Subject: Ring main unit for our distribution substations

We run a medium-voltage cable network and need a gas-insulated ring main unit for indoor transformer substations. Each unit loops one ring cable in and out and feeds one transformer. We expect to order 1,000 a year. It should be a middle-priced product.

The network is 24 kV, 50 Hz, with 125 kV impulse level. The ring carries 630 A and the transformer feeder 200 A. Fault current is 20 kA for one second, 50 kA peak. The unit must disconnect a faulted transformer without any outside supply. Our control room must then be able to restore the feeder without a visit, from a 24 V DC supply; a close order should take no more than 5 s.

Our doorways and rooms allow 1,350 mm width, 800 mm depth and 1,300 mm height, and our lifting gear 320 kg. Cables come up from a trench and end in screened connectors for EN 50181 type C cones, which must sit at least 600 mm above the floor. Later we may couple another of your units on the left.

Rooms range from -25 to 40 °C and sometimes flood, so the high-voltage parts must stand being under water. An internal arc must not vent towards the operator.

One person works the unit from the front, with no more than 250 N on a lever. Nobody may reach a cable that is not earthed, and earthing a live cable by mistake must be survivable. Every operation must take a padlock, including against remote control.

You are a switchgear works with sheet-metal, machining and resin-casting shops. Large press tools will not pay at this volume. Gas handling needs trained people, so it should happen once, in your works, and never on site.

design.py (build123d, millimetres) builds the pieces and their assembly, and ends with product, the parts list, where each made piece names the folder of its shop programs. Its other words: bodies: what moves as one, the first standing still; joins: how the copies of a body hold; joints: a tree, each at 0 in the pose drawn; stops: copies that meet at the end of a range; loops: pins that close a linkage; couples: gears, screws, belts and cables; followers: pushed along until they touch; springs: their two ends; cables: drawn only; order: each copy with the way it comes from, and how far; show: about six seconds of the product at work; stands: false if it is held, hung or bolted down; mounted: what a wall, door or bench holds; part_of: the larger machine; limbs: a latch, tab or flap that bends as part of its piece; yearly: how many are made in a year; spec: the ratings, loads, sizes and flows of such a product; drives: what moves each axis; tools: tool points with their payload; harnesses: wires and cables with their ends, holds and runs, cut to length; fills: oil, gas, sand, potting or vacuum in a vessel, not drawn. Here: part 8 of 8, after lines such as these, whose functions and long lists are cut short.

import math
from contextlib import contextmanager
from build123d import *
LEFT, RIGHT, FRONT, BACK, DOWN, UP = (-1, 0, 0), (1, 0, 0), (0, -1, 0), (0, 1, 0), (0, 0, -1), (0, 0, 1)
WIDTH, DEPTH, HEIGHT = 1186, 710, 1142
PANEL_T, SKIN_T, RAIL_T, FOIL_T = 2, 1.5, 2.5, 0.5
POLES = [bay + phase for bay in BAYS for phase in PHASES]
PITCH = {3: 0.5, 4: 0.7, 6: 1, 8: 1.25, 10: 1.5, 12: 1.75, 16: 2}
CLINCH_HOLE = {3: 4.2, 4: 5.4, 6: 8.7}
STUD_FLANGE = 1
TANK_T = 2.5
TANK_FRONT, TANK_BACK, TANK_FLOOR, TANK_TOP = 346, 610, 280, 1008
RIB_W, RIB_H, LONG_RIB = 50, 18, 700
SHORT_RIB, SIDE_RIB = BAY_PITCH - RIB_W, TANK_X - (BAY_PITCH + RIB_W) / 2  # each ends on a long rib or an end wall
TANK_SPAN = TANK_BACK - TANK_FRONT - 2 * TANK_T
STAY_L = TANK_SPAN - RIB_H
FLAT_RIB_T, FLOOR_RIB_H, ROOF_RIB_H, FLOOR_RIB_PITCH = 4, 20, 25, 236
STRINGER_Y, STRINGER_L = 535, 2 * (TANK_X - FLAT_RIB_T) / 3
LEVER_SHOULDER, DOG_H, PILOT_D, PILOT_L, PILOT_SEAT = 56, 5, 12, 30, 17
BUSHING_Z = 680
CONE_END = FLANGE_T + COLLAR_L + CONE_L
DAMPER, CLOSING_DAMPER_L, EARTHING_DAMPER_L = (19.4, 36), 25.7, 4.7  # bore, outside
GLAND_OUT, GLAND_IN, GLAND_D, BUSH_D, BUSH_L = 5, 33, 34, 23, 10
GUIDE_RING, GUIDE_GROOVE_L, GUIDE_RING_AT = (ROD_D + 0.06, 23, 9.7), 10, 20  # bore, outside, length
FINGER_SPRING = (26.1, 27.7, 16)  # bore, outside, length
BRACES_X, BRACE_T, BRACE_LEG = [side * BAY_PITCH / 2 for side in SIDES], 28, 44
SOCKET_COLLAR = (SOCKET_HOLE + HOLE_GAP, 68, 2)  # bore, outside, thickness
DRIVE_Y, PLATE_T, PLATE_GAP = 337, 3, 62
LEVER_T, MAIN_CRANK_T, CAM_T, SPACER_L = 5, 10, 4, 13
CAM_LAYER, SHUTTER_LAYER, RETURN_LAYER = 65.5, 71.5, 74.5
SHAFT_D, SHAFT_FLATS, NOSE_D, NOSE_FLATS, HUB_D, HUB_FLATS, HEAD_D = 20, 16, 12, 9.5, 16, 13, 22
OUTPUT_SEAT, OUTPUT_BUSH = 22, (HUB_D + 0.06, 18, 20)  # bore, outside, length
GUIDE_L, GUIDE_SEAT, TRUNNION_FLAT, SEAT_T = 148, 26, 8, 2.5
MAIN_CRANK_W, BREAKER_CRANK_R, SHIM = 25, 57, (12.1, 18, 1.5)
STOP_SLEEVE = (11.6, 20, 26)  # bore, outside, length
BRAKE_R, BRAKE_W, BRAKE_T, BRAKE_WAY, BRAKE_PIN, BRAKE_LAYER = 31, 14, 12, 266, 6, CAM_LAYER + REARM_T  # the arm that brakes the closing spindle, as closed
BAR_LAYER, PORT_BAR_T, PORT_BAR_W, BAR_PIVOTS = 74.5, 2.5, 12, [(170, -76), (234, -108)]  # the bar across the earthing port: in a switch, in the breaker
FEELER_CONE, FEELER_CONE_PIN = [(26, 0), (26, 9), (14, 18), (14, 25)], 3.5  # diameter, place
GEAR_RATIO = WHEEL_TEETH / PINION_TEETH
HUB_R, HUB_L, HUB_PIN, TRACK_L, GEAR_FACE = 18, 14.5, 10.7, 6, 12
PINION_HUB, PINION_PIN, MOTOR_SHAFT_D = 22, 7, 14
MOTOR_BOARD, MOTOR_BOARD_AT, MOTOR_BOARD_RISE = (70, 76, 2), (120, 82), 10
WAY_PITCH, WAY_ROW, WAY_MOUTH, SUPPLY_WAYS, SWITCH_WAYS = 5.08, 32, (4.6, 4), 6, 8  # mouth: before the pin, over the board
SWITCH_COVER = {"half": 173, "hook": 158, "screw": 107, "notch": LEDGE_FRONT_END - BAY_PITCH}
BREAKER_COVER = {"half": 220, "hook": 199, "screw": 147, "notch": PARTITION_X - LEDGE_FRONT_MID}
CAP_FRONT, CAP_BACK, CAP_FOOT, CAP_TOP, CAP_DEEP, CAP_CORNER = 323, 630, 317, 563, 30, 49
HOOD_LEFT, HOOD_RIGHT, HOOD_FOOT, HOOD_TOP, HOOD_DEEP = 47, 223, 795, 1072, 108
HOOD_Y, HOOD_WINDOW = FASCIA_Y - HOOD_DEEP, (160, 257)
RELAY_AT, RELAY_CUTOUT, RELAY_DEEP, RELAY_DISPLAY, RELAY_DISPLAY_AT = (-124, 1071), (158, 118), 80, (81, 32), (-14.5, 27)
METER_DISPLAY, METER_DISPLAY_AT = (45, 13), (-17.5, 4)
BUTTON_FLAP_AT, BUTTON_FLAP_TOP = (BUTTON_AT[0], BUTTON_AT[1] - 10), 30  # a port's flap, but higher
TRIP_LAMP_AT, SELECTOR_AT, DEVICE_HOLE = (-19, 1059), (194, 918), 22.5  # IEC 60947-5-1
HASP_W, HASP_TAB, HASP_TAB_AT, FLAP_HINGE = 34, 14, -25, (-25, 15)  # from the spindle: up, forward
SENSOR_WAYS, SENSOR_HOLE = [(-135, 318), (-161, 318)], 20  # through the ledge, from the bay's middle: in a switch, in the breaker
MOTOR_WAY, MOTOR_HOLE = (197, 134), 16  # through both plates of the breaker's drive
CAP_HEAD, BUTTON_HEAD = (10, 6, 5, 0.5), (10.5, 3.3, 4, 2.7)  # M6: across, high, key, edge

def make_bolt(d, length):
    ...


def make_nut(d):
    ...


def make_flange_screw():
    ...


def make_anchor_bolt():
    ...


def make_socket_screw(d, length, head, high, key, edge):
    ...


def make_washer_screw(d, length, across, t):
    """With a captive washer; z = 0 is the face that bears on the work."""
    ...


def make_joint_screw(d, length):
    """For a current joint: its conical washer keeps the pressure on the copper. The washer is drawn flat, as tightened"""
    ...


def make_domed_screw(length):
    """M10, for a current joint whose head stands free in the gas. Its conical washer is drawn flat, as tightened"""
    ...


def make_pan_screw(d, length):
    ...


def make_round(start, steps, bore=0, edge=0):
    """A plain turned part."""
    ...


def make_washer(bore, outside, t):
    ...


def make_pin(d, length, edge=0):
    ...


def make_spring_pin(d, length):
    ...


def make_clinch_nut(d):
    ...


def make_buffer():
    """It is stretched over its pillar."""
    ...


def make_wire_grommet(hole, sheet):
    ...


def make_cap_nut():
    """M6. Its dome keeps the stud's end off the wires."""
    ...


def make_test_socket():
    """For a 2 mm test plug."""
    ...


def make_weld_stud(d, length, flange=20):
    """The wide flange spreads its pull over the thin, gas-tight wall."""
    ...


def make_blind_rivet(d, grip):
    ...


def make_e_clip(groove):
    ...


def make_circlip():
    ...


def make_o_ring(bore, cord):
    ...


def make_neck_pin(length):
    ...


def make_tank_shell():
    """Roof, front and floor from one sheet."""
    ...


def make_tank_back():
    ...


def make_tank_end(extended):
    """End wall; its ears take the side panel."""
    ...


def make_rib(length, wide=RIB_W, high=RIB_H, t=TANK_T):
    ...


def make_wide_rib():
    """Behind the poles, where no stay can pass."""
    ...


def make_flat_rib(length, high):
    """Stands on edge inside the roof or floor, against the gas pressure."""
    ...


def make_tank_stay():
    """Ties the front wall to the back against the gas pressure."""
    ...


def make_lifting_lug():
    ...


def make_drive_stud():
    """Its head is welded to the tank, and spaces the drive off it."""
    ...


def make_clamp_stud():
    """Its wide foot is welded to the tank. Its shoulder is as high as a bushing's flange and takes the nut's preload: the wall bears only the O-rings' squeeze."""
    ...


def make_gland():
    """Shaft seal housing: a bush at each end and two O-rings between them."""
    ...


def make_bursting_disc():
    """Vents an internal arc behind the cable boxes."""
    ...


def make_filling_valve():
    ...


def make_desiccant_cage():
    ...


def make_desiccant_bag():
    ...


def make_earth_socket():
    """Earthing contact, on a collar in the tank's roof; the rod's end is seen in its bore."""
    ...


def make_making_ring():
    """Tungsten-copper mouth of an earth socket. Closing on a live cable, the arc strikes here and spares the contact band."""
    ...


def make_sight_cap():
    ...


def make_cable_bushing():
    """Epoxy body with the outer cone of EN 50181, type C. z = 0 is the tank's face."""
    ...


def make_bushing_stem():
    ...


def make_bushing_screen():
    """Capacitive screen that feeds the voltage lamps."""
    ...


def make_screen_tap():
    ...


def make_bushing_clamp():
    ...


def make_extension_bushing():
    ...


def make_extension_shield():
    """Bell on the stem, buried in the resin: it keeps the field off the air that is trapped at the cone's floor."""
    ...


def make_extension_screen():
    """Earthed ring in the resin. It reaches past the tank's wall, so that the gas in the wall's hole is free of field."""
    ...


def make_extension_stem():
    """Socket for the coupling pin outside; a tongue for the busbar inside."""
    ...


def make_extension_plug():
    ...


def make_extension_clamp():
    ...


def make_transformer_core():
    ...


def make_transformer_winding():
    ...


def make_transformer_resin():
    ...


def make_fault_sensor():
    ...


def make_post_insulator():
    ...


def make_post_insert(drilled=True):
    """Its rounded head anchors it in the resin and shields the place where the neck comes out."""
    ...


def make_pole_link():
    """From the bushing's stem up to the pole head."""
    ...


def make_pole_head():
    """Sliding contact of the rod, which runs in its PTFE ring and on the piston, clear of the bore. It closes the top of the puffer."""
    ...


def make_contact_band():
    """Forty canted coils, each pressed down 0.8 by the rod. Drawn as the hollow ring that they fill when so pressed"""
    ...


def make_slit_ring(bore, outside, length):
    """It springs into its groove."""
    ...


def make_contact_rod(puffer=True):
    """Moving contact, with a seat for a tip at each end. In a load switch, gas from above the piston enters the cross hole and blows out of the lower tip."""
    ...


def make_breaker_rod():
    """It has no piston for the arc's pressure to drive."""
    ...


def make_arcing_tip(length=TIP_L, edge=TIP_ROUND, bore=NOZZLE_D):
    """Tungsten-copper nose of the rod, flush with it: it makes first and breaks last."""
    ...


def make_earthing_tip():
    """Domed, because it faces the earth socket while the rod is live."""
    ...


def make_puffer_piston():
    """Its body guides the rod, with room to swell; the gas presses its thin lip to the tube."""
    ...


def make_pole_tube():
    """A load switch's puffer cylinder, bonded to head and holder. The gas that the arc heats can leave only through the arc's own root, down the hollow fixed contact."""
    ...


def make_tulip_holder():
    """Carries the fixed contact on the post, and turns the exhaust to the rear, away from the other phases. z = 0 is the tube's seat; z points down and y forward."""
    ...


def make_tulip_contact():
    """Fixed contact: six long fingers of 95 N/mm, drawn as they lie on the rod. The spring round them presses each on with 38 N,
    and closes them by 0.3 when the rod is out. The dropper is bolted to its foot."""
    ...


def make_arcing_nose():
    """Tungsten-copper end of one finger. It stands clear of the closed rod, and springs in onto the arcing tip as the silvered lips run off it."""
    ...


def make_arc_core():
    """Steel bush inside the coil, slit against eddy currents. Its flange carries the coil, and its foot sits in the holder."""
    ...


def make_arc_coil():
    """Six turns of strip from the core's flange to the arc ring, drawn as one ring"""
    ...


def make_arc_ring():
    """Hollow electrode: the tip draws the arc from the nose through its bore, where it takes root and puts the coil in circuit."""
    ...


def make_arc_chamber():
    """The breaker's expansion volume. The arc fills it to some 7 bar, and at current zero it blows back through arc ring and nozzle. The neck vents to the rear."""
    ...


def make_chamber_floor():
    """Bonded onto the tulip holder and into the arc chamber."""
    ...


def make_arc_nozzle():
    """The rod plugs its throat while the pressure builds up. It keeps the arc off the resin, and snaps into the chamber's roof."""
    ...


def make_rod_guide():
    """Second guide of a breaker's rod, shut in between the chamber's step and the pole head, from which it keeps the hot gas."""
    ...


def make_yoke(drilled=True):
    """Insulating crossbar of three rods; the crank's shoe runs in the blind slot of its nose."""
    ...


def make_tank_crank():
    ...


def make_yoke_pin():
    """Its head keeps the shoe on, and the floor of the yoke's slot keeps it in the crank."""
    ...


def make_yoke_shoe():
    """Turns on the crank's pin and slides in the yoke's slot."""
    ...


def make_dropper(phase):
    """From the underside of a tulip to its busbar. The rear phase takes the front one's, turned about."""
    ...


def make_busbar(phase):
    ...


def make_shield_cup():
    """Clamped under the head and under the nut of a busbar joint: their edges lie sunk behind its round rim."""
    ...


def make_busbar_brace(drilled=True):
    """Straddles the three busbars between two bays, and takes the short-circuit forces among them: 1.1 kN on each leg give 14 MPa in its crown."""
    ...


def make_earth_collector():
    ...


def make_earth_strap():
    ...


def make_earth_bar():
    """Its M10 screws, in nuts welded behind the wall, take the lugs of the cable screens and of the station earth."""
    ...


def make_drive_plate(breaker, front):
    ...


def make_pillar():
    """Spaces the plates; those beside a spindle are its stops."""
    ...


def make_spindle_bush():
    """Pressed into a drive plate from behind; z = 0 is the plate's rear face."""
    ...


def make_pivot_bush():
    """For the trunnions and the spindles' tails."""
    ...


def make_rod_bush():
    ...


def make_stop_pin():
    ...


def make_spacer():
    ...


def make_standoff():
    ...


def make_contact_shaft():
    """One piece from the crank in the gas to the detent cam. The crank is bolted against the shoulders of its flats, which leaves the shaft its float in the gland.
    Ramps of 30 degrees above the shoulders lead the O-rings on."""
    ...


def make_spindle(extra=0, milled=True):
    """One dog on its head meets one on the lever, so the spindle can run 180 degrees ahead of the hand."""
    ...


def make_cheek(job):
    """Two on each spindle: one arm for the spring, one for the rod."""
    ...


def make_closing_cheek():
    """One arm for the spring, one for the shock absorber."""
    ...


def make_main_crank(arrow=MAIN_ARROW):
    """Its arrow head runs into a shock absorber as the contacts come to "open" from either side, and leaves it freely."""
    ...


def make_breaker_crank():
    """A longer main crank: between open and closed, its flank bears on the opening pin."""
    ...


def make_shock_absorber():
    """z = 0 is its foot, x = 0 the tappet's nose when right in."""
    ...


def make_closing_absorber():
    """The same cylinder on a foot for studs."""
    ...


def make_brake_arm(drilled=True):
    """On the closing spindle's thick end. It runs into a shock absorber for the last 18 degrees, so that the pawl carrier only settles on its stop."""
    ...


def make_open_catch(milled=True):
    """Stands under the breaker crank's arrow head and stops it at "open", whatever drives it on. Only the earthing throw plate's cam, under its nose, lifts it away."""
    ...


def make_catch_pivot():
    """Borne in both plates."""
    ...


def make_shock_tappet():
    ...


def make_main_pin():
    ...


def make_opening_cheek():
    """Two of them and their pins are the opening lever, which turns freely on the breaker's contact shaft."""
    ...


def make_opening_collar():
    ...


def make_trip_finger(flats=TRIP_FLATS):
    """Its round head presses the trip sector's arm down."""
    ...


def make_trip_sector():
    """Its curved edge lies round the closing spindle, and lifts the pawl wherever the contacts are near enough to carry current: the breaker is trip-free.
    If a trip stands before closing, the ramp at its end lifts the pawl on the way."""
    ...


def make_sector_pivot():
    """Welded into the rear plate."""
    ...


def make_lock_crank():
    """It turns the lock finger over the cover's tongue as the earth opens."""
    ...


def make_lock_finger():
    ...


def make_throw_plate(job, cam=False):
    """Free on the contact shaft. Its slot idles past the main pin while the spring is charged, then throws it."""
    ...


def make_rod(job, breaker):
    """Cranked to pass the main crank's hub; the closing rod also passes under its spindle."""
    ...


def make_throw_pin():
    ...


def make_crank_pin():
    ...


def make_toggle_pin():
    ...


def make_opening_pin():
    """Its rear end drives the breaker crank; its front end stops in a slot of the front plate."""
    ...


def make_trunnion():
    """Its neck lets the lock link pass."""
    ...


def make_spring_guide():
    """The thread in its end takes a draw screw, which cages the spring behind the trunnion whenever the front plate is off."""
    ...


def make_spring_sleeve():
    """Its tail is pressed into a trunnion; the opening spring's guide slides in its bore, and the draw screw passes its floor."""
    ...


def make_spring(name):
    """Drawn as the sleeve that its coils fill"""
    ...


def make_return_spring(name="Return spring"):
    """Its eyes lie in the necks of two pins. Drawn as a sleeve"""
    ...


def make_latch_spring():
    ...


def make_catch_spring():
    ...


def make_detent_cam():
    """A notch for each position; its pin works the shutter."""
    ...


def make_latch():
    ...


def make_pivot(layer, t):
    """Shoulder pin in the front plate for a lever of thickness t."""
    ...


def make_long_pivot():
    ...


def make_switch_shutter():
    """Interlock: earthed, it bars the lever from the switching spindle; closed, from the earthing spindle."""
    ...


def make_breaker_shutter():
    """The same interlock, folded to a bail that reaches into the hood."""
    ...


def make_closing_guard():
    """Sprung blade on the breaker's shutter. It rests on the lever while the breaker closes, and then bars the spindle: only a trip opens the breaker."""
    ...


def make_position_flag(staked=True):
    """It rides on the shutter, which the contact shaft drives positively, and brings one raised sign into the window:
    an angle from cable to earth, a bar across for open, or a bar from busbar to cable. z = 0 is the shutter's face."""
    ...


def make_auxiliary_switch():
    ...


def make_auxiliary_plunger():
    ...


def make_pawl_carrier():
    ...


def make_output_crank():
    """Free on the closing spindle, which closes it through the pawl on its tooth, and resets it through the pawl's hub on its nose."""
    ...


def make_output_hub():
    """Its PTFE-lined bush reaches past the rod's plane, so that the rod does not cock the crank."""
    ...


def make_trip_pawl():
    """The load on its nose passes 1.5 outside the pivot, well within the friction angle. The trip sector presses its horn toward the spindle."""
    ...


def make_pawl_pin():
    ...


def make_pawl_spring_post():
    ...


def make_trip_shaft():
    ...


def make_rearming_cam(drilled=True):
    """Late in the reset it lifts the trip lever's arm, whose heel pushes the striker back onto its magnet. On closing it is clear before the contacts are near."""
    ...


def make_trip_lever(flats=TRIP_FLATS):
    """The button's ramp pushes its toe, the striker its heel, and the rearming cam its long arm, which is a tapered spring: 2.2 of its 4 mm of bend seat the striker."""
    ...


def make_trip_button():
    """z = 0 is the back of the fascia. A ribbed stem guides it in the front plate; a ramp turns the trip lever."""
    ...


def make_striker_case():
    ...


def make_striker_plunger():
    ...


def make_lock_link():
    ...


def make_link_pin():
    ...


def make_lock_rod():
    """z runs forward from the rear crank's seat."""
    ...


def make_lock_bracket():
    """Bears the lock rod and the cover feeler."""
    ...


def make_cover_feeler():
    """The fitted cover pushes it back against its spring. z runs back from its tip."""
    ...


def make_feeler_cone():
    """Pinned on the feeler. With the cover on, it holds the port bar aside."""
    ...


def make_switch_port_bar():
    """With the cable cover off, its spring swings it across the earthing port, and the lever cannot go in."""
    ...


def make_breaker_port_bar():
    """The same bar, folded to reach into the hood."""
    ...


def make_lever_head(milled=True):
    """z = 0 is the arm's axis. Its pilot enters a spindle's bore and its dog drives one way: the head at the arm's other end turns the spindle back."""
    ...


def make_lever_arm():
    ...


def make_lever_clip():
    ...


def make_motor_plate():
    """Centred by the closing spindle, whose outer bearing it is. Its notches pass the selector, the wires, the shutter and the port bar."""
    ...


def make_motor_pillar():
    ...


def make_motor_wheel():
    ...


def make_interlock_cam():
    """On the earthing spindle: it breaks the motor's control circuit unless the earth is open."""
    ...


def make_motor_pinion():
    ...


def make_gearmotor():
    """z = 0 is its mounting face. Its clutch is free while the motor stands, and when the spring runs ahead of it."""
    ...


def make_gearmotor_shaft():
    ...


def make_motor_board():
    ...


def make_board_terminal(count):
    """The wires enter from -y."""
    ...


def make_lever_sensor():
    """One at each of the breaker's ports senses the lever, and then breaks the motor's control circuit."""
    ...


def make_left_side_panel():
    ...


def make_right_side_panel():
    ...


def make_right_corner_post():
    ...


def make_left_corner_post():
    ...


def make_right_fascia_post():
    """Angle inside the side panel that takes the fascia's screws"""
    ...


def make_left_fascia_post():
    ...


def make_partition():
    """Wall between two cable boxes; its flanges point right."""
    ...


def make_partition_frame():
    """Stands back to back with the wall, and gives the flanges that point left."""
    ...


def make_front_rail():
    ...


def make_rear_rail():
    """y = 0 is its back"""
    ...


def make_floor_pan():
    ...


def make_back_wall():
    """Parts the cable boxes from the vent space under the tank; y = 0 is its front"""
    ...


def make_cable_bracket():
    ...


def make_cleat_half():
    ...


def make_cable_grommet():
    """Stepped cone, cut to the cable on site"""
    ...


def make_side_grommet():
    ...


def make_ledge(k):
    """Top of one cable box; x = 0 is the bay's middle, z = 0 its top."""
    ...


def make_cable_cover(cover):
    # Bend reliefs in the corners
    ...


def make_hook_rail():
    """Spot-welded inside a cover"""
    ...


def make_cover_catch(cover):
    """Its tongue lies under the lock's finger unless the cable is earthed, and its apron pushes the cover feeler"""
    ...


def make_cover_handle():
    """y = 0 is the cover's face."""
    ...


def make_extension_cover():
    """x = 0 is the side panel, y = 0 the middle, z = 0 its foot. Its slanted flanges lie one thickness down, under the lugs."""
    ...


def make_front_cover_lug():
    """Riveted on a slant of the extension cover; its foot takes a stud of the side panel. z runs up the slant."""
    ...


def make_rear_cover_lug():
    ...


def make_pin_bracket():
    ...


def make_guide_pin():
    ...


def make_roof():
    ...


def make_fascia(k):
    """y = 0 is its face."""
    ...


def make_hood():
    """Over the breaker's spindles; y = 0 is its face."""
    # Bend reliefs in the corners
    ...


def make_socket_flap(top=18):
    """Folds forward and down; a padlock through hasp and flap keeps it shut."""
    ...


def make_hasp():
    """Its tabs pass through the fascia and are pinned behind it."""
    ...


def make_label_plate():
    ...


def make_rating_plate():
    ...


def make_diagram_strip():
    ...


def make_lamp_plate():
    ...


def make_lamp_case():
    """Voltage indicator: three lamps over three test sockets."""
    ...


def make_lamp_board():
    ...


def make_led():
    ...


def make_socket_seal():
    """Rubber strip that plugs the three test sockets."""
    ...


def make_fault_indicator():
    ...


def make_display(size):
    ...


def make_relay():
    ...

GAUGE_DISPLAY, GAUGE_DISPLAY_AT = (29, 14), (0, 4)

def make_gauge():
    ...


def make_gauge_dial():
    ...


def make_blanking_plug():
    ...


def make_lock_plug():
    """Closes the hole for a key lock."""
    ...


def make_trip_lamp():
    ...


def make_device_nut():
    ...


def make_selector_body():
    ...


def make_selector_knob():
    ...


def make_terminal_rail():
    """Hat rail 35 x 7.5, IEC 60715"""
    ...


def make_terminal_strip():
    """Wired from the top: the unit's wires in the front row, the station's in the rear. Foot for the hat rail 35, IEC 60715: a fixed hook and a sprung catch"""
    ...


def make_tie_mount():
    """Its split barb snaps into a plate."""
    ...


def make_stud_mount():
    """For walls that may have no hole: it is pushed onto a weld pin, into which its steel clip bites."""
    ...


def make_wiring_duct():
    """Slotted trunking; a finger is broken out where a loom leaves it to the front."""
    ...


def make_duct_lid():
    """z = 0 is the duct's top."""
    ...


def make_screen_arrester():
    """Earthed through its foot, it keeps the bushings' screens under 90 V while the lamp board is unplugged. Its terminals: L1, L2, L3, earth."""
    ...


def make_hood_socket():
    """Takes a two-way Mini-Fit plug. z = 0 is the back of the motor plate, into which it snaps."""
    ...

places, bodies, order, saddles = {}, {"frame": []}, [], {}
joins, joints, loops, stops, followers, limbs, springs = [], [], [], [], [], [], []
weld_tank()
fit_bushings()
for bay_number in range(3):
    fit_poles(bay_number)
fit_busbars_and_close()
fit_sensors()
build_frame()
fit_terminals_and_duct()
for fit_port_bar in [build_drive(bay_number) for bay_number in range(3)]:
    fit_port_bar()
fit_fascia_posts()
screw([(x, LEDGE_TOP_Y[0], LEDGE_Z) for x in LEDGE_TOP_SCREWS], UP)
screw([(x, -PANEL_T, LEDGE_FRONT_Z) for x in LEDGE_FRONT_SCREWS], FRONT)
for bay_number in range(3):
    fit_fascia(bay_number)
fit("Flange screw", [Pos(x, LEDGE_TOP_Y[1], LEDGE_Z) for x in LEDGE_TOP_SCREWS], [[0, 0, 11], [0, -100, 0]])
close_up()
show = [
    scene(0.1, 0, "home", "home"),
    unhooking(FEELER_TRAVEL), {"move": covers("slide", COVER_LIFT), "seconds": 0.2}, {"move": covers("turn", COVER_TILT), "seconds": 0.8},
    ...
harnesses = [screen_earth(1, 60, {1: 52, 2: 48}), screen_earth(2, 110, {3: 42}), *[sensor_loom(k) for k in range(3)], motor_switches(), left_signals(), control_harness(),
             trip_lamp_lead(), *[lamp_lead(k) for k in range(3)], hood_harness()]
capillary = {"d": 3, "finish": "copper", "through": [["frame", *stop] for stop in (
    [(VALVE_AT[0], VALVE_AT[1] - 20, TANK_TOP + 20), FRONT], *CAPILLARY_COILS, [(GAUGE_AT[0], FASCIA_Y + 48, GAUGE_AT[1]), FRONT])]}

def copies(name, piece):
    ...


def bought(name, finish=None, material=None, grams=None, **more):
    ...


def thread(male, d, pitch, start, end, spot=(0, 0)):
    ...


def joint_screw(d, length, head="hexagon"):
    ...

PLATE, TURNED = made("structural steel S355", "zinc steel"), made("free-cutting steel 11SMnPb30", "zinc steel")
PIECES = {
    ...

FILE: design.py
    "Device nut": bought("lock nut M22 x 1", "black plastic", "PA6", 1, threads=[thread(False, 22, 1, 0, 4)]),
    "Terminal rail": bought("DIN rail 35 x 7.5, 200 long", "zinc steel", "steel DC01", 70),
    "Terminal strip": bought("push-in rail terminal blocks 2.5 mm2, 500 V, 30 ways, one of them earthed to the rail", "grey plastic", "PA6", 220),
    # What holds and takes the wiring
    "Wiring duct": bought("slotted wiring duct 25 x 40, 580 long", "grey plastic", "PC-ABS V0", 85),
    "Duct lid": bought("lid for wiring duct 25, 580 long", "grey plastic", "PC-ABS V0", 30),
    "Tie mount": bought("push-in cable tie mount for a 4.8 mm hole in 3 mm plate", "white plastic", "PA6 V0", 0.4),
    "Stud tie mount": bought("push-on cable tie mount with steel clip for a 3 mm pin", "white plastic", "PA6 V0", 0.9),
    "Wire grommet": bought("open grommet 16 for a 20 mm hole in 2 mm sheet", "black rubber", "rubber EPDM", 1),
    "Plate grommet": bought("open grommet 12 for a 16 mm hole in 3 mm plate", "black rubber", "rubber EPDM", 1),
    "Screen arrester": bought("potted three-pole gas arrester 90 V for voltage indicators, with earthing foot, screw terminals and outgoing leads", "black plastic", "PBT-GF30 V0", 15),
    "Hood socket": bought("snap-in panel socket for Mini-Fit, 2 ways, 600 V 9 A", "white plastic", "PA6 V0", 2),
    "Cap nut M6": bought("domed cap nut DIN 1587 M6", "zinc steel", "mild steel S235", 4.5, threads=[thread(False, 6, 1, 0, 8.3)]),
    "Weld pin 3x10": bought("plain weld pin ISO 13918 UT 3x10 A2", "stainless steel", "stainless steel 304", 0.7),
    "Earth stud": bought("large-flange weld stud M6x10 A2", "stainless steel", "stainless steel 304", 4.5, threads=[thread(True, 6, 1, STUD_FLANGE, 10)]),
    "Earth nut": bought("nut M6 A2 with captive toothed washer", "stainless steel", "stainless steel 304", 3, threads=[thread(False, 6, 1, 0, 5.2)]),
    # Fasteners
    "Flange screw": bought("serrated hexagon flange screw DIN 6921 M6x10", "blackened steel", "bolt steel 23MnB4", 6, threads=[thread(True, 6, 1, 0, -10)]),
    "Anchor bolt": bought("flanged concrete anchor bolt M8", "zinc steel", "bolt steel 23MnB4", 11, hosted=True, threads=[thread(True, 8, 1.25, 0, -RAIL_T)]),
    "Bolt M8x16": bought("ISO4017 M8x16", "zinc steel"),
    "Crank bolt with thread lock": bought("hexagon head screw with captive large washer ISO 10644 M8x16", "zinc steel", "bolt steel 23MnB4", 17, threads=[thread(True, 8, PITCH[8], 0, -14)]),
    "Bolt M10x25": bought("hexagon head screw with captive washer ISO 10644 M10x25", "zinc steel", "bolt steel 23MnB4", 28, threads=[thread(True, 10, PITCH[10], 0, -23)]),
    "Joint screw M6x60": joint_screw(6, 60, "socket"),
    "Joint screw M8x16": joint_screw(8, 16),
    "Joint screw M10x25": joint_screw(10, 25),
    "Joint screw M10x35": joint_screw(10, 35),
    "Joint screw M10x45": joint_screw(10, 45),
    "Joint screw M12x30": joint_screw(12, 30),
    "Domed screw M10x25": joint_screw(10, 25, "button"),
    "Domed screw M10x70": joint_screw(10, 70, "button"),
    "Cap screw M6x60": bought("ISO4762 M6x60"),
    "Cap screw M6x12": bought("ISO4762 M6x12", "zinc steel"),
    "Button screw M6x10": bought("ISO7380 M6x10"),  # set with thread lock, against the shock of switching
    "Motor screw with thread lock": bought("ISO7380 M6x10"),
    "Pan screw M3x5": bought("ISO7045 M3x5", "blackened steel"),
    "Pan screw M3x10": bought("ISO7045 M3x10"),
    "Pan screw M4x6": bought("ISO7045 M4x6", "zinc steel"),
    "Board screw": bought("TAPPING 2.2x6.5"),
    "Nut M3": bought("ISO4032 M3"),
    "Nut M6": bought("ISO4032 M6", "zinc steel"),
    "Nut M8": bought("ISO4032 M8"),
    "Nut M10": bought("ISO4032 M10"),
    "Weld nut M6": bought("weld nut DIN 929 M6 A2", "stainless steel", "stainless steel 304", 3, threads=[thread(False, 6, 1, 0, 5.2)]),
    "Weld nut M10": bought("weld nut DIN 929 M10 A2", "stainless steel", "stainless steel 304", 9, threads=[thread(False, 10, 1.5, 0, 8.4)]),
    "Earth weld nut": bought("weld nut DIN 929 M10 steel", "zinc steel", "cold-heading steel C10C", 9, threads=[thread(False, 10, 1.5, 0, 8.4)]),
    "Weld stud M3x10": bought("weld stud ISO 13918 PT M3x10", "copper", "cold-heading steel C10C", 0.7, threads=[thread(True, 3, 0.5, STUD_FLANGE, 10)]),
    "Weld stud M6x10": bought("large-flange weld stud M6x10 A2", "stainless steel", "stainless steel 304", 4.5, threads=[thread(True, 6, 1, STUD_FLANGE, 10)]),
    "Weld stud M10x12": bought("large-flange weld stud M10x12 A2", "stainless steel", "stainless steel 304", 9, threads=[thread(True, 10, 1.5, STUD_FLANGE, 12)]),
    # The flush heads of press studs lie within the sheet and are not drawn
    "Press stud M6x10": bought("STUD M6x10"),
    "Press stud M6x16": bought("STUD M6x16"),
    "Press stud M6x20": bought("STUD M6x20"),
    "Clinch nut M4": bought("CLINCH M4"),
    "Clinch nut M6": bought("CLINCH M6"),
    "Fascia standoff": TURNED,
    "Spring seat washer": bought("washer ISO 7093 M10", "zinc steel", "mild steel S235", 12),
    "E-clip 4": bought("DIN6799 4"),
    "E-clip 8": bought("DIN6799 8"),
    "E-clip 9": bought("DIN6799 9"),
    "E-clip 12": bought("DIN6799 12"),
    "Circlip 20": bought("circlip DIN 471 20 x 1.2", "blackened steel", "spring steel", 1.5, flexible=True),
    "Shim ring": bought("shim ring DIN 988 12 x 18 x 1.5", "steel", "steel DC01", 1.6),
    "Cam pin": bought("spring pin ISO 8752 6x10", "stainless steel", "stainless spring steel 301", 1.4),
    "Yoke spring pin": bought("spring pin ISO 8752 5x36", "stainless steel", "stainless spring steel 301", 3),
    "Brace dowel": bought("glass-epoxy dowel pin 5x44", "#b9b46a plastic", "pultruded GRP", 1.7),
    "Hasp pin": bought("spring pin ISO 8752 3x34", "stainless steel", "stainless spring steel 301", 1),
    "Brake spring pin": bought("spring pin ISO 8752 6x36", "blackened steel", "spring steel", 5),
    "Cone spring pin": bought("spring pin ISO 8752 3x26", "stainless steel", "stainless spring steel 301", 0.9),
    "Neck pin 4x12": bought("grooved neck pin DIN 1469 4x12", "zinc steel", "free-cutting steel 11SMnPb30", 1),
    "Neck pin 4x16": bought("grooved neck pin DIN 1469 4x16", "zinc steel", "free-cutting steel 11SMnPb30", 1.5),
    "Post rivet": bought("blind rivet ISO 15979 6 x 10", "zinc steel", "cold-heading steel C10C", 3, set=True),
    "Tank rivet": bought("blind rivet ISO 15979 6 x 12", "zinc steel", "cold-heading steel C10C", 3, set=True),
    "Lap rivet": bought("blind rivet ISO 15979 3 x 6", "zinc steel", "cold-heading steel C10C", 0.4, set=True),
    "Plate rivet": bought("blind rivet ISO 15977 2.4 x 6", "black paint", "aluminium 5052-H32", 0.1, set=True),
    "Hood rivet": bought("blind rivet ISO 15977 2.4 x 4", "black paint", "aluminium 5052-H32", 0.1, set=True),
}

if __name__ == "__main__":
    assembly = Compound(children=[
        *copies("Tank shell", make_tank_shell()),  # Tank shell
        *copies("Tank back", make_tank_back()),  # Tank back
        *copies("Left tank end", make_tank_end(True)),  # Left tank end
        *copies("Right tank end", make_tank_end(False)),  # Right tank end
        *copies("Long rib", make_rib(LONG_RIB)),  # Long rib
        *copies("Short rib", make_rib(SHORT_RIB)),  # Short rib
        *copies("Side rib", make_rib(SIDE_RIB)),  # Side rib
        *copies("Wide rib", make_wide_rib()),  # Wide rib
        *copies("Floor rib", make_flat_rib(TANK_SPAN, FLOOR_RIB_H)),  # Floor rib
        *copies("End rib", make_flat_rib(TANK_SPAN, RIB_H)),  # End rib
        *copies("Roof rib", make_flat_rib(STAY_L, ROOF_RIB_H)),  # Roof rib
        *copies("Roof stringer", make_flat_rib(STRINGER_L, ROOF_RIB_H)),  # Roof stringer
        *copies("Tank stay", make_tank_stay()),  # Tank stay
        *copies("Lifting lug", make_lifting_lug()),  # Lifting lug
        *copies("Gland", make_gland()),  # Gland
        *copies("Drive stud", make_drive_stud()),  # Drive stud
        *copies("Clamp stud", make_clamp_stud()),  # Clamp stud
        *copies("Desiccant cage", make_desiccant_cage()),  # Desiccant cage
        *copies("Earth socket", make_earth_socket()),  # Earth socket
        *copies("Making ring", make_making_ring()),  # Making ring
        *copies("Socket collar", make_washer(*SOCKET_COLLAR)),  # Socket collar
        *copies("Sight cap", make_sight_cap()),  # Sight cap
        *copies("Bursting disc", make_bursting_disc()),  # Bursting disc
        *copies("Filling valve", make_filling_valve()),  # Filling valve
        *copies("Desiccant bag", make_desiccant_bag()),  # Desiccant bag
        *copies("Gland bush", make_round(0, [(BUSH_D, BUSH_L)], SHAFT_D + 0.06)),  # Gland bush
        *copies("Shaft O-ring", make_o_ring(19.4, 3)),  # Shaft O-ring
        *copies("Cap O-ring", make_o_ring(28, 3)),  # Cap O-ring
        *copies("Bushing O-ring", make_o_ring(68, 4)),  # Bushing O-ring
        *copies("Cable bushing", make_cable_bushing()),  # Cable bushing
        *copies("Bushing stem", make_bushing_stem()),  # Bushing stem
        *copies("Bushing screen", make_bushing_screen()),  # Bushing screen
        *copies("Screen tap", make_screen_tap()),  # Screen tap
        *copies("Bushing clamp plate", make_bushing_clamp()),  # Bushing clamp plate
        *copies("Extension bushing", make_extension_bushing()),  # Extension bushing
        *copies("Extension stem", make_extension_stem()),  # Extension stem
        *copies("Extension shield", make_extension_shield()),  # Extension shield
        *copies("Extension screen", make_extension_screen()),  # Extension screen
        *copies("Extension clamp plate", make_extension_clamp()),  # Extension clamp plate
        *copies("Extension plug", make_extension_plug()),  # Extension plug
        *copies("Transformer core", make_transformer_core()),  # Transformer core
        *copies("Transformer winding", make_transformer_winding()),  # Transformer winding
        *copies("Transformer resin", make_transformer_resin()),  # Transformer resin
        *copies("Fault sensor", make_fault_sensor()),  # Fault sensor
        *copies("Post insulator", make_post_insulator()),  # Post insulator
        *copies("Post insert", make_post_insert()),  # Post insert
        *copies("Pole link", make_pole_link()),  # Pole link
        *copies("Pole head", make_pole_head()),  # Pole head
        *copies("Contact rod", make_contact_rod()),  # Contact rod
        *copies("Breaker rod", make_breaker_rod()),  # Breaker rod
        *copies("Arcing tip", make_arcing_tip()),  # Arcing tip
        *copies("Earthing tip", make_earthing_tip()),  # Earthing tip
        *copies("Arcing nose", make_arcing_nose()),  # Arcing nose
        *copies("Contact band", make_contact_band()),  # Contact band
        *copies("Guide ring", make_slit_ring(*GUIDE_RING)),  # Guide ring
        *copies("Finger spring", make_slit_ring(*FINGER_SPRING)),  # Finger spring
        *copies("Puffer piston", make_puffer_piston()),  # Puffer piston
        *copies("Pole tube", make_pole_tube()),  # Pole tube
        *copies("Tulip holder", make_tulip_holder()),  # Tulip holder
        *copies("Tulip contact", make_tulip_contact()),  # Tulip contact
        *copies("Arc coil", make_arc_coil()),  # Arc coil
        *copies("Arc core", make_arc_core()),  # Arc core
        *copies("Arc ring", make_arc_ring()),  # Arc ring
        *copies("Arc chamber", make_arc_chamber()),  # Arc chamber
        *copies("Chamber floor", make_chamber_floor()),  # Chamber floor

        *copies("Arc nozzle", make_arc_nozzle()),  # Arc nozzle
        *copies("Rod guide", make_rod_guide()),  # Rod guide
        *copies("Yoke", make_yoke()),  # Yoke
        *copies("Closing damper", make_washer(*DAMPER, CLOSING_DAMPER_L)),  # Closing damper
        *copies("Earthing damper", make_washer(*DAMPER, EARTHING_DAMPER_L)),  # Earthing damper
        *copies("Tank crank", make_tank_crank()),  # Tank crank
        *copies("Yoke pin", make_yoke_pin()),  # Yoke pin
        *copies("Yoke shoe", make_yoke_shoe()),  # Yoke shoe
        *copies("Outer dropper", make_dropper(0)),  # Outer dropper
        *copies("Middle dropper", make_dropper(1)),  # Middle dropper
        *copies("Busbar L1", make_busbar(0)),  # Busbar L1
        *copies("Busbar L2", make_busbar(1)),  # Busbar L2
        *copies("Busbar L3", make_busbar(2)),  # Busbar L3
        *copies("Shield cup", make_shield_cup()),  # Shield cup
        *copies("Busbar brace", make_busbar_brace()),  # Busbar brace
        *copies("Earth collector", make_earth_collector()),  # Earth collector
        *copies("Earth strap", make_earth_strap()),  # Earth strap
        *copies("Earth bar", make_earth_bar()),  # Earth bar
        *copies("Contact shaft", make_contact_shaft()),  # Contact shaft
        *copies("Switch rear plate", make_drive_plate(False, False)),  # Switch rear plate
        *copies("Switch front plate", make_drive_plate(False, True)),  # Switch front plate
        *copies("Breaker rear plate", make_drive_plate(True, False)),  # Breaker rear plate
        *copies("Breaker front plate", make_drive_plate(True, True)),  # Breaker front plate
        *copies("Spindle bush", make_spindle_bush()),  # Spindle bush
        *copies("Pivot bush", make_pivot_bush()),  # Pivot bush
        *copies("Rod bush", make_rod_bush()),  # Rod bush
        *copies("Pillar", make_pillar()),  # Pillar
        *copies("Stop pin", make_stop_pin()),  # Stop pin
        *copies("Buffer", make_buffer()),  # Buffer
        *copies("Stop sleeve", make_washer(*STOP_SLEEVE)),  # Stop sleeve
        *copies("Shock absorber", make_shock_absorber()),  # Shock absorber
        *copies("Closing absorber", make_closing_absorber()),  # Closing absorber
        *copies("Shock absorber tappet", make_shock_tappet()),  # Shock absorber tappet
        *copies("Spindle", make_spindle()),  # Spindle
        *copies("Long spindle", make_spindle(HOOD_DEEP)),  # Long spindle
        *copies("Earthing cheek", make_cheek("earthing")),  # Earthing cheek
        *copies("Switching cheek", make_cheek("switching")),  # Switching cheek
        *copies("Closing cheek", make_closing_cheek()),  # Closing cheek
        *copies("Spacer", make_spacer()),  # Spacer
        *copies("Toggle pin", make_toggle_pin()),  # Toggle pin
        *copies("Crank pin", make_crank_pin()),  # Crank pin
        *copies("Throw pin", make_throw_pin()),  # Throw pin
        *copies("Opening cheek", make_opening_cheek()),  # Opening cheek
        *copies("Opening pin", make_opening_pin()),  # Opening pin
        *copies("Opening collar", make_opening_collar()),  # Opening collar
        *copies("Spring guide", make_spring_guide()),  # Spring guide
        *copies("Spring sleeve", make_spring_sleeve()),  # Spring sleeve
        *copies("Trunnion", make_trunnion()),  # Trunnion
        *copies("Catch spring", make_catch_spring()),  # Catch spring
        *copies("Toggle spring", make_spring("Toggle spring")),  # Toggle spring
        *copies("Switching spring", make_spring("Switching spring")),  # Switching spring
        *copies("Closing spring", make_spring("Closing spring")),  # Closing spring
        *copies("Opening spring", make_spring("Opening spring")),  # Opening spring
        *copies("Latch spring", make_latch_spring()),  # Latch spring
        *copies("Return spring", make_return_spring()),  # Return spring
        *copies("Pawl spring", make_spring("Pawl spring")),  # Pawl spring
        *copies("Button spring", make_spring("Button spring")),  # Button spring
        *copies("Feeler spring", make_spring("Feeler spring")),  # Feeler spring
        *copies("Switch earthing rod", make_rod("earthing", False)),  # Switch earthing rod
        *copies("Switch switching rod", make_rod("switching", False)),  # Switch switching rod
        *copies("Breaker earthing rod", make_rod("earthing", True)),  # Breaker earthing rod
        *copies("Breaker switching rod", make_rod("switching", True)),  # Breaker switching rod
        *copies("Earthing throw plate", make_throw_plate("earthing")),  # Earthing throw plate
        *copies("Breaker throw plate", make_throw_plate("earthing", cam=True)),  # Breaker throw plate
        *copies("Switching throw plate", make_throw_plate("switching")),  # Switching throw plate
        *copies("Main crank", make_main_crank()),  # Main crank
        *copies("Breaker crank", make_breaker_crank()),  # Breaker crank
        *copies("Open catch", make_open_catch()),  # Open catch
        *copies("Catch pivot", make_catch_pivot()),  # Catch pivot
        *copies("Main pin", make_main_pin()),  # Main pin
        *copies("Detent cam", make_detent_cam()),  # Detent cam
        *copies("Latch", make_latch()),  # Latch
        *copies("Latch pivot", make_pivot(CAM_LAYER, CAM_T)),  # Latch pivot
        *copies("Shutter pivot", make_pivot(SHUTTER_LAYER, PANEL_T)),  # Shutter pivot
        *copies("Long pivot", make_long_pivot()),  # Long pivot
        *copies("Switch shutter", make_switch_shutter()),  # Switch shutter
        *copies("Breaker shutter", make_breaker_shutter()),  # Breaker shutter
        *copies("Closing guard", make_closing_guard()),  # Closing guard
        *copies("Position flag", make_position_flag()),  # Position flag
        *copies("Pawl carrier", make_pawl_carrier()),  # Pawl carrier
        *copies("Output crank", make_output_crank()),  # Output crank
        *copies("Output hub", make_output_hub()),  # Output hub
        *copies("Output bush", make_washer(*OUTPUT_BUSH)),  # Output bush
        *copies("Trip pawl", make_trip_pawl()),  # Trip pawl
        *copies("Pawl pin", make_pawl_pin()),  # Pawl pin
        *copies("Pawl spring post", make_pawl_spring_post()),  # Pawl spring post
        *copies("Trip shaft", make_trip_shaft()),  # Trip shaft
        *copies("Trip finger", make_trip_finger()),  # Trip finger
        *copies("Trip sector", make_trip_sector()),  # Trip sector
        *copies("Sector pivot", make_sector_pivot()),  # Sector pivot
        *copies("Trip lever", make_trip_lever()),  # Trip lever
        *copies("Rearming cam", make_rearming_cam()),  # Rearming cam
        *copies("Brake arm", make_brake_arm()),  # Brake arm
        *copies("Trip button", make_trip_button()),  # Trip button
        *copies("Trip striker case", make_striker_case()),  # Trip striker case
        *copies("Trip striker plunger", make_striker_plunger()),  # Trip striker plunger
        *copies("Auxiliary switch", make_auxiliary_switch()),  # Auxiliary switch
        *copies("Auxiliary switch plunger", make_auxiliary_plunger()),  # Auxiliary switch plunger
        *copies("Lock bracket", make_lock_bracket()),  # Lock bracket
        *copies("Lock rod", make_lock_rod()),  # Lock rod
        *copies("Lock crank", make_lock_crank()),  # Lock crank
        *copies("Lock finger", make_lock_finger()),  # Lock finger
        *copies("Lock link", make_lock_link()),  # Lock link
        *copies("Link pin", make_link_pin()),  # Link pin
        *copies("Cover feeler", make_cover_feeler()),  # Cover feeler
        *copies("Feeler cone", make_feeler_cone()),  # Feeler cone
        *copies("Switch port bar", make_switch_port_bar()),  # Switch port bar
        *copies("Breaker port bar", make_breaker_port_bar()),  # Breaker port bar
        *copies("Bar pivot", make_pivot(BAR_LAYER, PORT_BAR_T)),  # Bar pivot
        *copies("Lever head", make_lever_head()),  # Lever head
        *copies("Lever pilot", make_pin(PILOT_D, PILOT_L, edge=1)),  # Lever pilot
        *copies("Lever arm", make_lever_arm()),  # Lever arm
        *copies("Lever clip", make_lever_clip()),  # Lever clip
        *copies("Motor plate", make_motor_plate()),  # Motor plate
        *copies("Motor pillar", make_motor_pillar()),  # Motor pillar
        *copies("Motor wheel", make_motor_wheel()),  # Motor wheel
        *copies("Motor pinion", make_motor_pinion()),  # Motor pinion
        *copies("Interlock cam", make_interlock_cam()),  # Interlock cam
        *copies("Motor board", make_motor_board()),  # Motor board
        *copies("Gearmotor case", make_gearmotor()),  # Gearmotor case
        *copies("Gearmotor shaft", make_gearmotor_shaft()),  # Gearmotor shaft
        *copies("Lever sensor", make_lever_sensor()),  # Lever sensor
        *copies("Supply terminal block", make_board_terminal(SUPPLY_WAYS)),  # Supply terminal block
        *copies("Switch terminal block", make_board_terminal(SWITCH_WAYS)),  # Switch terminal block
        *copies("Board standoff", make_round(0, [(CLINCH_HOLE[3], MOTOR_BOARD_RISE)], 3)),  # Board standoff
        *copies("Hub spring pin", make_spring_pin(5, 2 * HUB_R)),  # Hub spring pin
        *copies("Pinion spring pin", make_spring_pin(5, PINION_HUB)),  # Pinion spring pin
        *copies("Left side panel", make_left_side_panel()),  # Left side panel
        *copies("Right side panel", make_right_side_panel()),  # Right side panel
        *copies("Left corner post", make_left_corner_post()),  # Left corner post
        *copies("Right corner post", make_right_corner_post()),  # Right corner post
        *copies("Left fascia post", make_left_fascia_post()),  # Left fascia post
        *copies("Right fascia post", make_right_fascia_post()),  # Right fascia post
        *copies("Partition", make_partition()),  # Partition
        *copies("Partition frame", make_partition_frame()),  # Partition frame
        *copies("Front rail", make_front_rail()),  # Front rail
        *copies("Rear rail", make_rear_rail()),  # Rear rail
        *copies("Floor pan", make_floor_pan()),  # Floor pan
        *copies("Back wall", make_back_wall()),  # Back wall
        *copies("Cable bracket", make_cable_bracket()),  # Cable bracket
        *copies("Left ledge", make_ledge(0)),  # Left ledge
        *copies("Middle ledge", make_ledge(1)),  # Middle ledge
        *copies("Right ledge", make_ledge(2)),  # Right ledge
        *copies("Switch cable cover", make_cable_cover(SWITCH_COVER)),  # Switch cable cover
        *copies("Breaker cable cover", make_cable_cover(BREAKER_COVER)),  # Breaker cable cover
        *copies("Switch cover catch", make_cover_catch(SWITCH_COVER)),  # Switch cover catch
        *copies("Breaker cover catch", make_cover_catch(BREAKER_COVER)),  # Breaker cover catch
        *copies("Hook rail", make_hook_rail()),  # Hook rail
        *copies("Cover handle", make_cover_handle()),  # Cover handle
        *copies("Roof", make_roof()),  # Roof
        *copies("Extension cover", make_extension_cover()),  # Extension cover
        *copies("Front cover lug", make_front_cover_lug()),  # Front cover lug
        *copies("Rear cover lug", make_rear_cover_lug()),  # Rear cover lug
        *copies("Pin bracket", make_pin_bracket()),  # Pin bracket
        *copies("Guide pin", make_guide_pin()),  # Guide pin
        *copies("Cable cleat half", make_cleat_half()),  # Cable cleat half
        *copies("Cable grommet", make_cable_grommet()),  # Cable grommet
        *copies("Side grommet", make_side_grommet()),  # Side grommet
        *copies("Left fascia", make_fascia(0)),  # Left fascia
        *copies("Middle fascia", make_fascia(1)),  # Middle fascia
        *copies("Right fascia", make_fascia(2)),  # Right fascia
        *copies("Hood", make_hood()),  # Hood
        *copies("Lamp plate", make_lamp_plate()),  # Lamp plate
        *copies("Diagram strip", make_diagram_strip()),  # Diagram strip
        *copies("Label plate", make_label_plate()),  # Label plate
        *copies("Rating plate", make_rating_plate()),  # Rating plate
        *copies("Socket flap", make_socket_flap()),  # Socket flap
        *copies("Button flap", make_socket_flap(BUTTON_FLAP_TOP)),  # Button flap
        *copies("Hasp", make_hasp()),  # Hasp
        *copies("Lamp case", make_lamp_case()),  # Lamp case
        *copies("Lamp board", make_lamp_board()),  # Lamp board
        *copies("Socket seal", make_socket_seal()),  # Socket seal
        *copies("Blanking plug", make_blanking_plug()),  # Blanking plug
        *copies("Lock plug", make_lock_plug()),  # Lock plug
        *copies("Lamp LED", make_led()),  # Lamp LED
        *copies("Test socket", make_test_socket()),  # Test socket
        *copies("Protection relay", make_relay()),  # Protection relay
        *copies("Protection relay display", make_display(RELAY_DISPLAY)),  # Protection relay display
        *copies("Fault indicator", make_fault_indicator()),  # Fault indicator
        *copies("Fault indicator display", make_display(METER_DISPLAY)),  # Fault indicator display
        *copies("Density gauge", make_gauge()),  # Density gauge
        *copies("Density gauge dial", make_gauge_dial()),  # Density gauge dial
        *copies("Density gauge display", make_display(GAUGE_DISPLAY)),  # Density gauge display
        *copies("Trip lamp", make_trip_lamp()),  # Trip lamp
        *copies("Selector switch", make_selector_body()),  # Selector switch
        *copies("Selector switch knob", make_selector_knob()),  # Selector switch knob
        *copies("Device nut", make_device_nut()),  # Device nut
        *copies("Terminal rail", make_terminal_rail()),  # Terminal rail
        *copies("Terminal strip", make_terminal_strip()),  # Terminal strip
        *copies("Wiring duct", make_wiring_duct()),  # Wiring duct
        *copies("Duct lid", make_duct_lid()),  # Duct lid
        *copies("Tie mount", make_tie_mount()),  # Tie mount
        *copies("Stud tie mount", make_stud_mount()),  # Stud tie mount
        *copies("Wire grommet", make_wire_grommet(SENSOR_HOLE, PANEL_T)),  # Wire grommet
        *copies("Plate grommet", make_wire_grommet(MOTOR_HOLE, PLATE_T)),  # Plate grommet
        *copies("Screen arrester", make_screen_arrester()),  # Screen arrester
        *copies("Hood socket", make_hood_socket()),  # Hood socket
        *copies("Cap nut M6", make_cap_nut()),  # Cap nut M6
        *copies("Weld pin 3x10", make_weld_stud(3, 10, 6)),  # Weld pin 3x10
        *copies("Earth stud", make_weld_stud(6, 10)),  # Earth stud
        *copies("Earth nut", make_nut(6)),  # Earth nut
        *copies("Flange screw", make_flange_screw()),  # Flange screw
        *copies("Anchor bolt", make_anchor_bolt()),  # Anchor bolt
        *copies("Bolt M8x16", make_bolt(8, 16)),  # Bolt M8x16
        *copies("Crank bolt with thread lock", make_washer_screw(8, 16, 24, 2)),  # Crank bolt with thread lock
        *copies("Bolt M10x25", make_washer_screw(10, 25, 20, 2)),  # Bolt M10x25
        *copies("Joint screw M6x60", make_joint_screw(6, 60)),  # Joint screw M6x60
        *copies("Joint screw M8x16", make_joint_screw(8, 16)),  # Joint screw M8x16
        *copies("Joint screw M10x25", make_joint_screw(10, 25)),  # Joint screw M10x25
        *copies("Joint screw M10x35", make_joint_screw(10, 35)),  # Joint screw M10x35
        *copies("Joint screw M10x45", make_joint_screw(10, 45)),  # Joint screw M10x45
        *copies("Joint screw M12x30", make_joint_screw(12, 30)),  # Joint screw M12x30
        *copies("Domed screw M10x25", make_domed_screw(25)),  # Domed screw M10x25
        *copies("Domed screw M10x70", make_domed_screw(70)),  # Domed screw M10x70
        *copies("Cap screw M6x60", make_socket_screw(6, 60, *CAP_HEAD)),  # Cap screw M6x60
        *copies("Cap screw M6x12", make_socket_screw(6, 12, *CAP_HEAD)),  # Cap screw M6x12
        *copies("Button screw M6x10", make_socket_screw(6, 10, *BUTTON_HEAD)),  # Button screw M6x10
        *copies("Motor screw with thread lock", make_socket_screw(6, 10, *BUTTON_HEAD)),  # Motor screw with thread lock
        *copies("Pan screw M3x5", make_pan_screw(3, 5)),  # Pan screw M3x5
        *copies("Pan screw M3x10", make_pan_screw(3, 10)),  # Pan screw M3x10
        *copies("Pan screw M4x6", make_pan_screw(4, 6)),  # Pan screw M4x6
        *copies("Board screw", make_pan_screw(2.2, 6.5)),  # Board screw
        *copies("Nut M3", make_nut(3)),  # Nut M3
        *copies("Nut M6", make_nut(6)),  # Nut M6
        *copies("Nut M8", make_nut(8)),  # Nut M8
        *copies("Nut M10", make_nut(10)),  # Nut M10
        *copies("Weld nut M6", make_nut(6)),  # Weld nut M6
        *copies("Weld nut M10", make_nut(10)),  # Weld nut M10
        *copies("Earth weld nut", make_nut(10)),  # Earth weld nut
        *copies("Weld stud M3x10", make_weld_stud(3, 10, 6)),  # Weld stud M3x10
        *copies("Weld stud M6x10", make_weld_stud(6, 10)),  # Weld stud M6x10
        *copies("Weld stud M10x12", make_weld_stud(10, 12)),  # Weld stud M10x12
        *copies("Press stud M6x10", make_pin(6, 10)),  # Press stud M6x10
        *copies("Press stud M6x16", make_pin(6, 16)),  # Press stud M6x16
        *copies("Press stud M6x20", make_pin(6, 20)),  # Press stud M6x20
        *copies("Clinch nut M4", make_clinch_nut(4)),  # Clinch nut M4
        *copies("Clinch nut M6", make_clinch_nut(6)),  # Clinch nut M6
        *copies("Fascia standoff", make_standoff()),  # Fascia standoff
        *copies("Spring seat washer", make_washer(10.5, 30, SEAT_T)),  # Spring seat washer
        *copies("E-clip 4", make_e_clip(4)),  # E-clip 4
        *copies("E-clip 8", make_e_clip(8)),  # E-clip 8
        *copies("E-clip 9", make_e_clip(9)),  # E-clip 9
        *copies("E-clip 12", make_e_clip(12)),  # E-clip 12
        *copies("Circlip 20", make_circlip()),  # Circlip 20
        *copies("Shim ring", make_washer(*SHIM)),  # Shim ring
        *copies("Cam pin", make_spring_pin(6, 10)),  # Cam pin
        *copies("Yoke spring pin", make_spring_pin(5, 36)),  # Yoke spring pin
        *copies("Brace dowel", make_pin(5, BRACE_LEG, edge=0.5)),  # Brace dowel
        *copies("Hasp pin", make_spring_pin(3, HASP_W)),  # Hasp pin
        *copies("Brake spring pin", make_spring_pin(BRAKE_PIN, 2 * HUB_R)),  # Brake spring pin
        *copies("Cone spring pin", make_spring_pin(3, FEELER_CONE[0][0])),  # Cone spring pin
        *copies("Neck pin 4x12", make_neck_pin(12)),  # Neck pin 4x12
        *copies("Neck pin 4x16", make_neck_pin(16)),  # Neck pin 4x16
        *copies("Post rivet", make_blind_rivet(6, 2 * PANEL_T)),  # Post rivet
        *copies("Tank rivet", make_blind_rivet(6, PANEL_T + TANK_T)),  # Tank rivet
        *copies("Lap rivet", make_blind_rivet(3, 2 * SKIN_T)),  # Lap rivet
        *copies("Plate rivet", make_blind_rivet(2.4, FOIL_T + SKIN_T)),  # Plate rivet
        *copies("Hood rivet", make_blind_rivet(2.4, SKIN_T)),  # Hood rivet
    ])

product = {
    "name": "Gas-insulated ring main unit 24 kV",
    "yearly": 1000,
    "pieces": {name: entry if "bought" in entry else {"folder": name.lower().replace(" ", "_"), **entry} for name, entry in PIECES.items()},
    "bodies": bodies,
    "joins": joins,
    "joints": joints,
    "loops": loops,
    "stops": stops,
    "followers": followers,
    "limbs": limbs,
    # The motor drives through an overrunning clutch, so hand and spring turn its output shaft only
    "couples": [{"follows": "breaker motor", "drive": "breaker switching spindle", "ratio": -GEAR_RATIO, "between": ["Motor pinion-1", "Motor wheel-1"]}],
    # The gear motor gives 20 N m at 11 rpm and 33 N m at stall; the spur stage triples this, less 5%. The closing spring asks 50 N m; under all that it gives back the pawl asks 130 N
    "drives": [{"joint": "breaker switching spindle", "by": ["Gearmotor case-1", "Gearmotor shaft-1"], "rated": 57, "peak": 94, "speed": 22, "brake": False},
               {"joint": "trip striker", "by": ["Trip striker case-1", "Trip striker plunger-1"], "rated": 150, "peak": 150, "speed": 500, "brake": False}],
    "springs": springs,
    "harnesses": harnesses,
    "cables": [capillary],
    "fills": [{"in": "Tank shell-1", "of": "SF6", "litres": 200}],
    # Each cone carries a screened connector and the end of its cable
    "tools": [{"on": f"Cable bushing-{n}", "at": [x, TANK_FRONT - CONE_END, BUSHING_Z], "payload_kg": 4} for n, x in enumerate(POLES, 1)],
    "order": order,
    "show": show,
    "stands": False,
    "mounted": ["Front rail-1", "Rear rail-1"],
    "part_of": "distribution substation",
    "spec": {
        "volts": 24000, "amps": 630, "hz": 50, "ka": 20, "bil_kv": 125, "watts_lost": 250, "cooling": "AN", "ip": "IP3X", "celsius": [-25, 40],
        "grams": 280000,
        "size": [WIDTH + CAP_DEEP, DEPTH, HEIGHT],  # without screw heads and guide pins
        # Filled to 0.23 bar at 20 C, the gas reaches 0.38 bar at full load in air of 40 C; a hand puts 250 N on the lever
        "loads": [{"in": "Tank shell-1", "bar": 0.38}, {"joint": "left earthing spindle", "newton_metres": 90}],
        "mates": [*[[f"Cable bushing-{n}", "cone C"] for n in range(1, 10)], ["Terminal rail-1", "DIN rail"], ["Terminal strip-1", "DIN foot"],
                  ["Hood-1", "22 mm hole", [SELECTOR_AT[0], HOOD_Y, SELECTOR_AT[1]], FRONT]],
    },
}
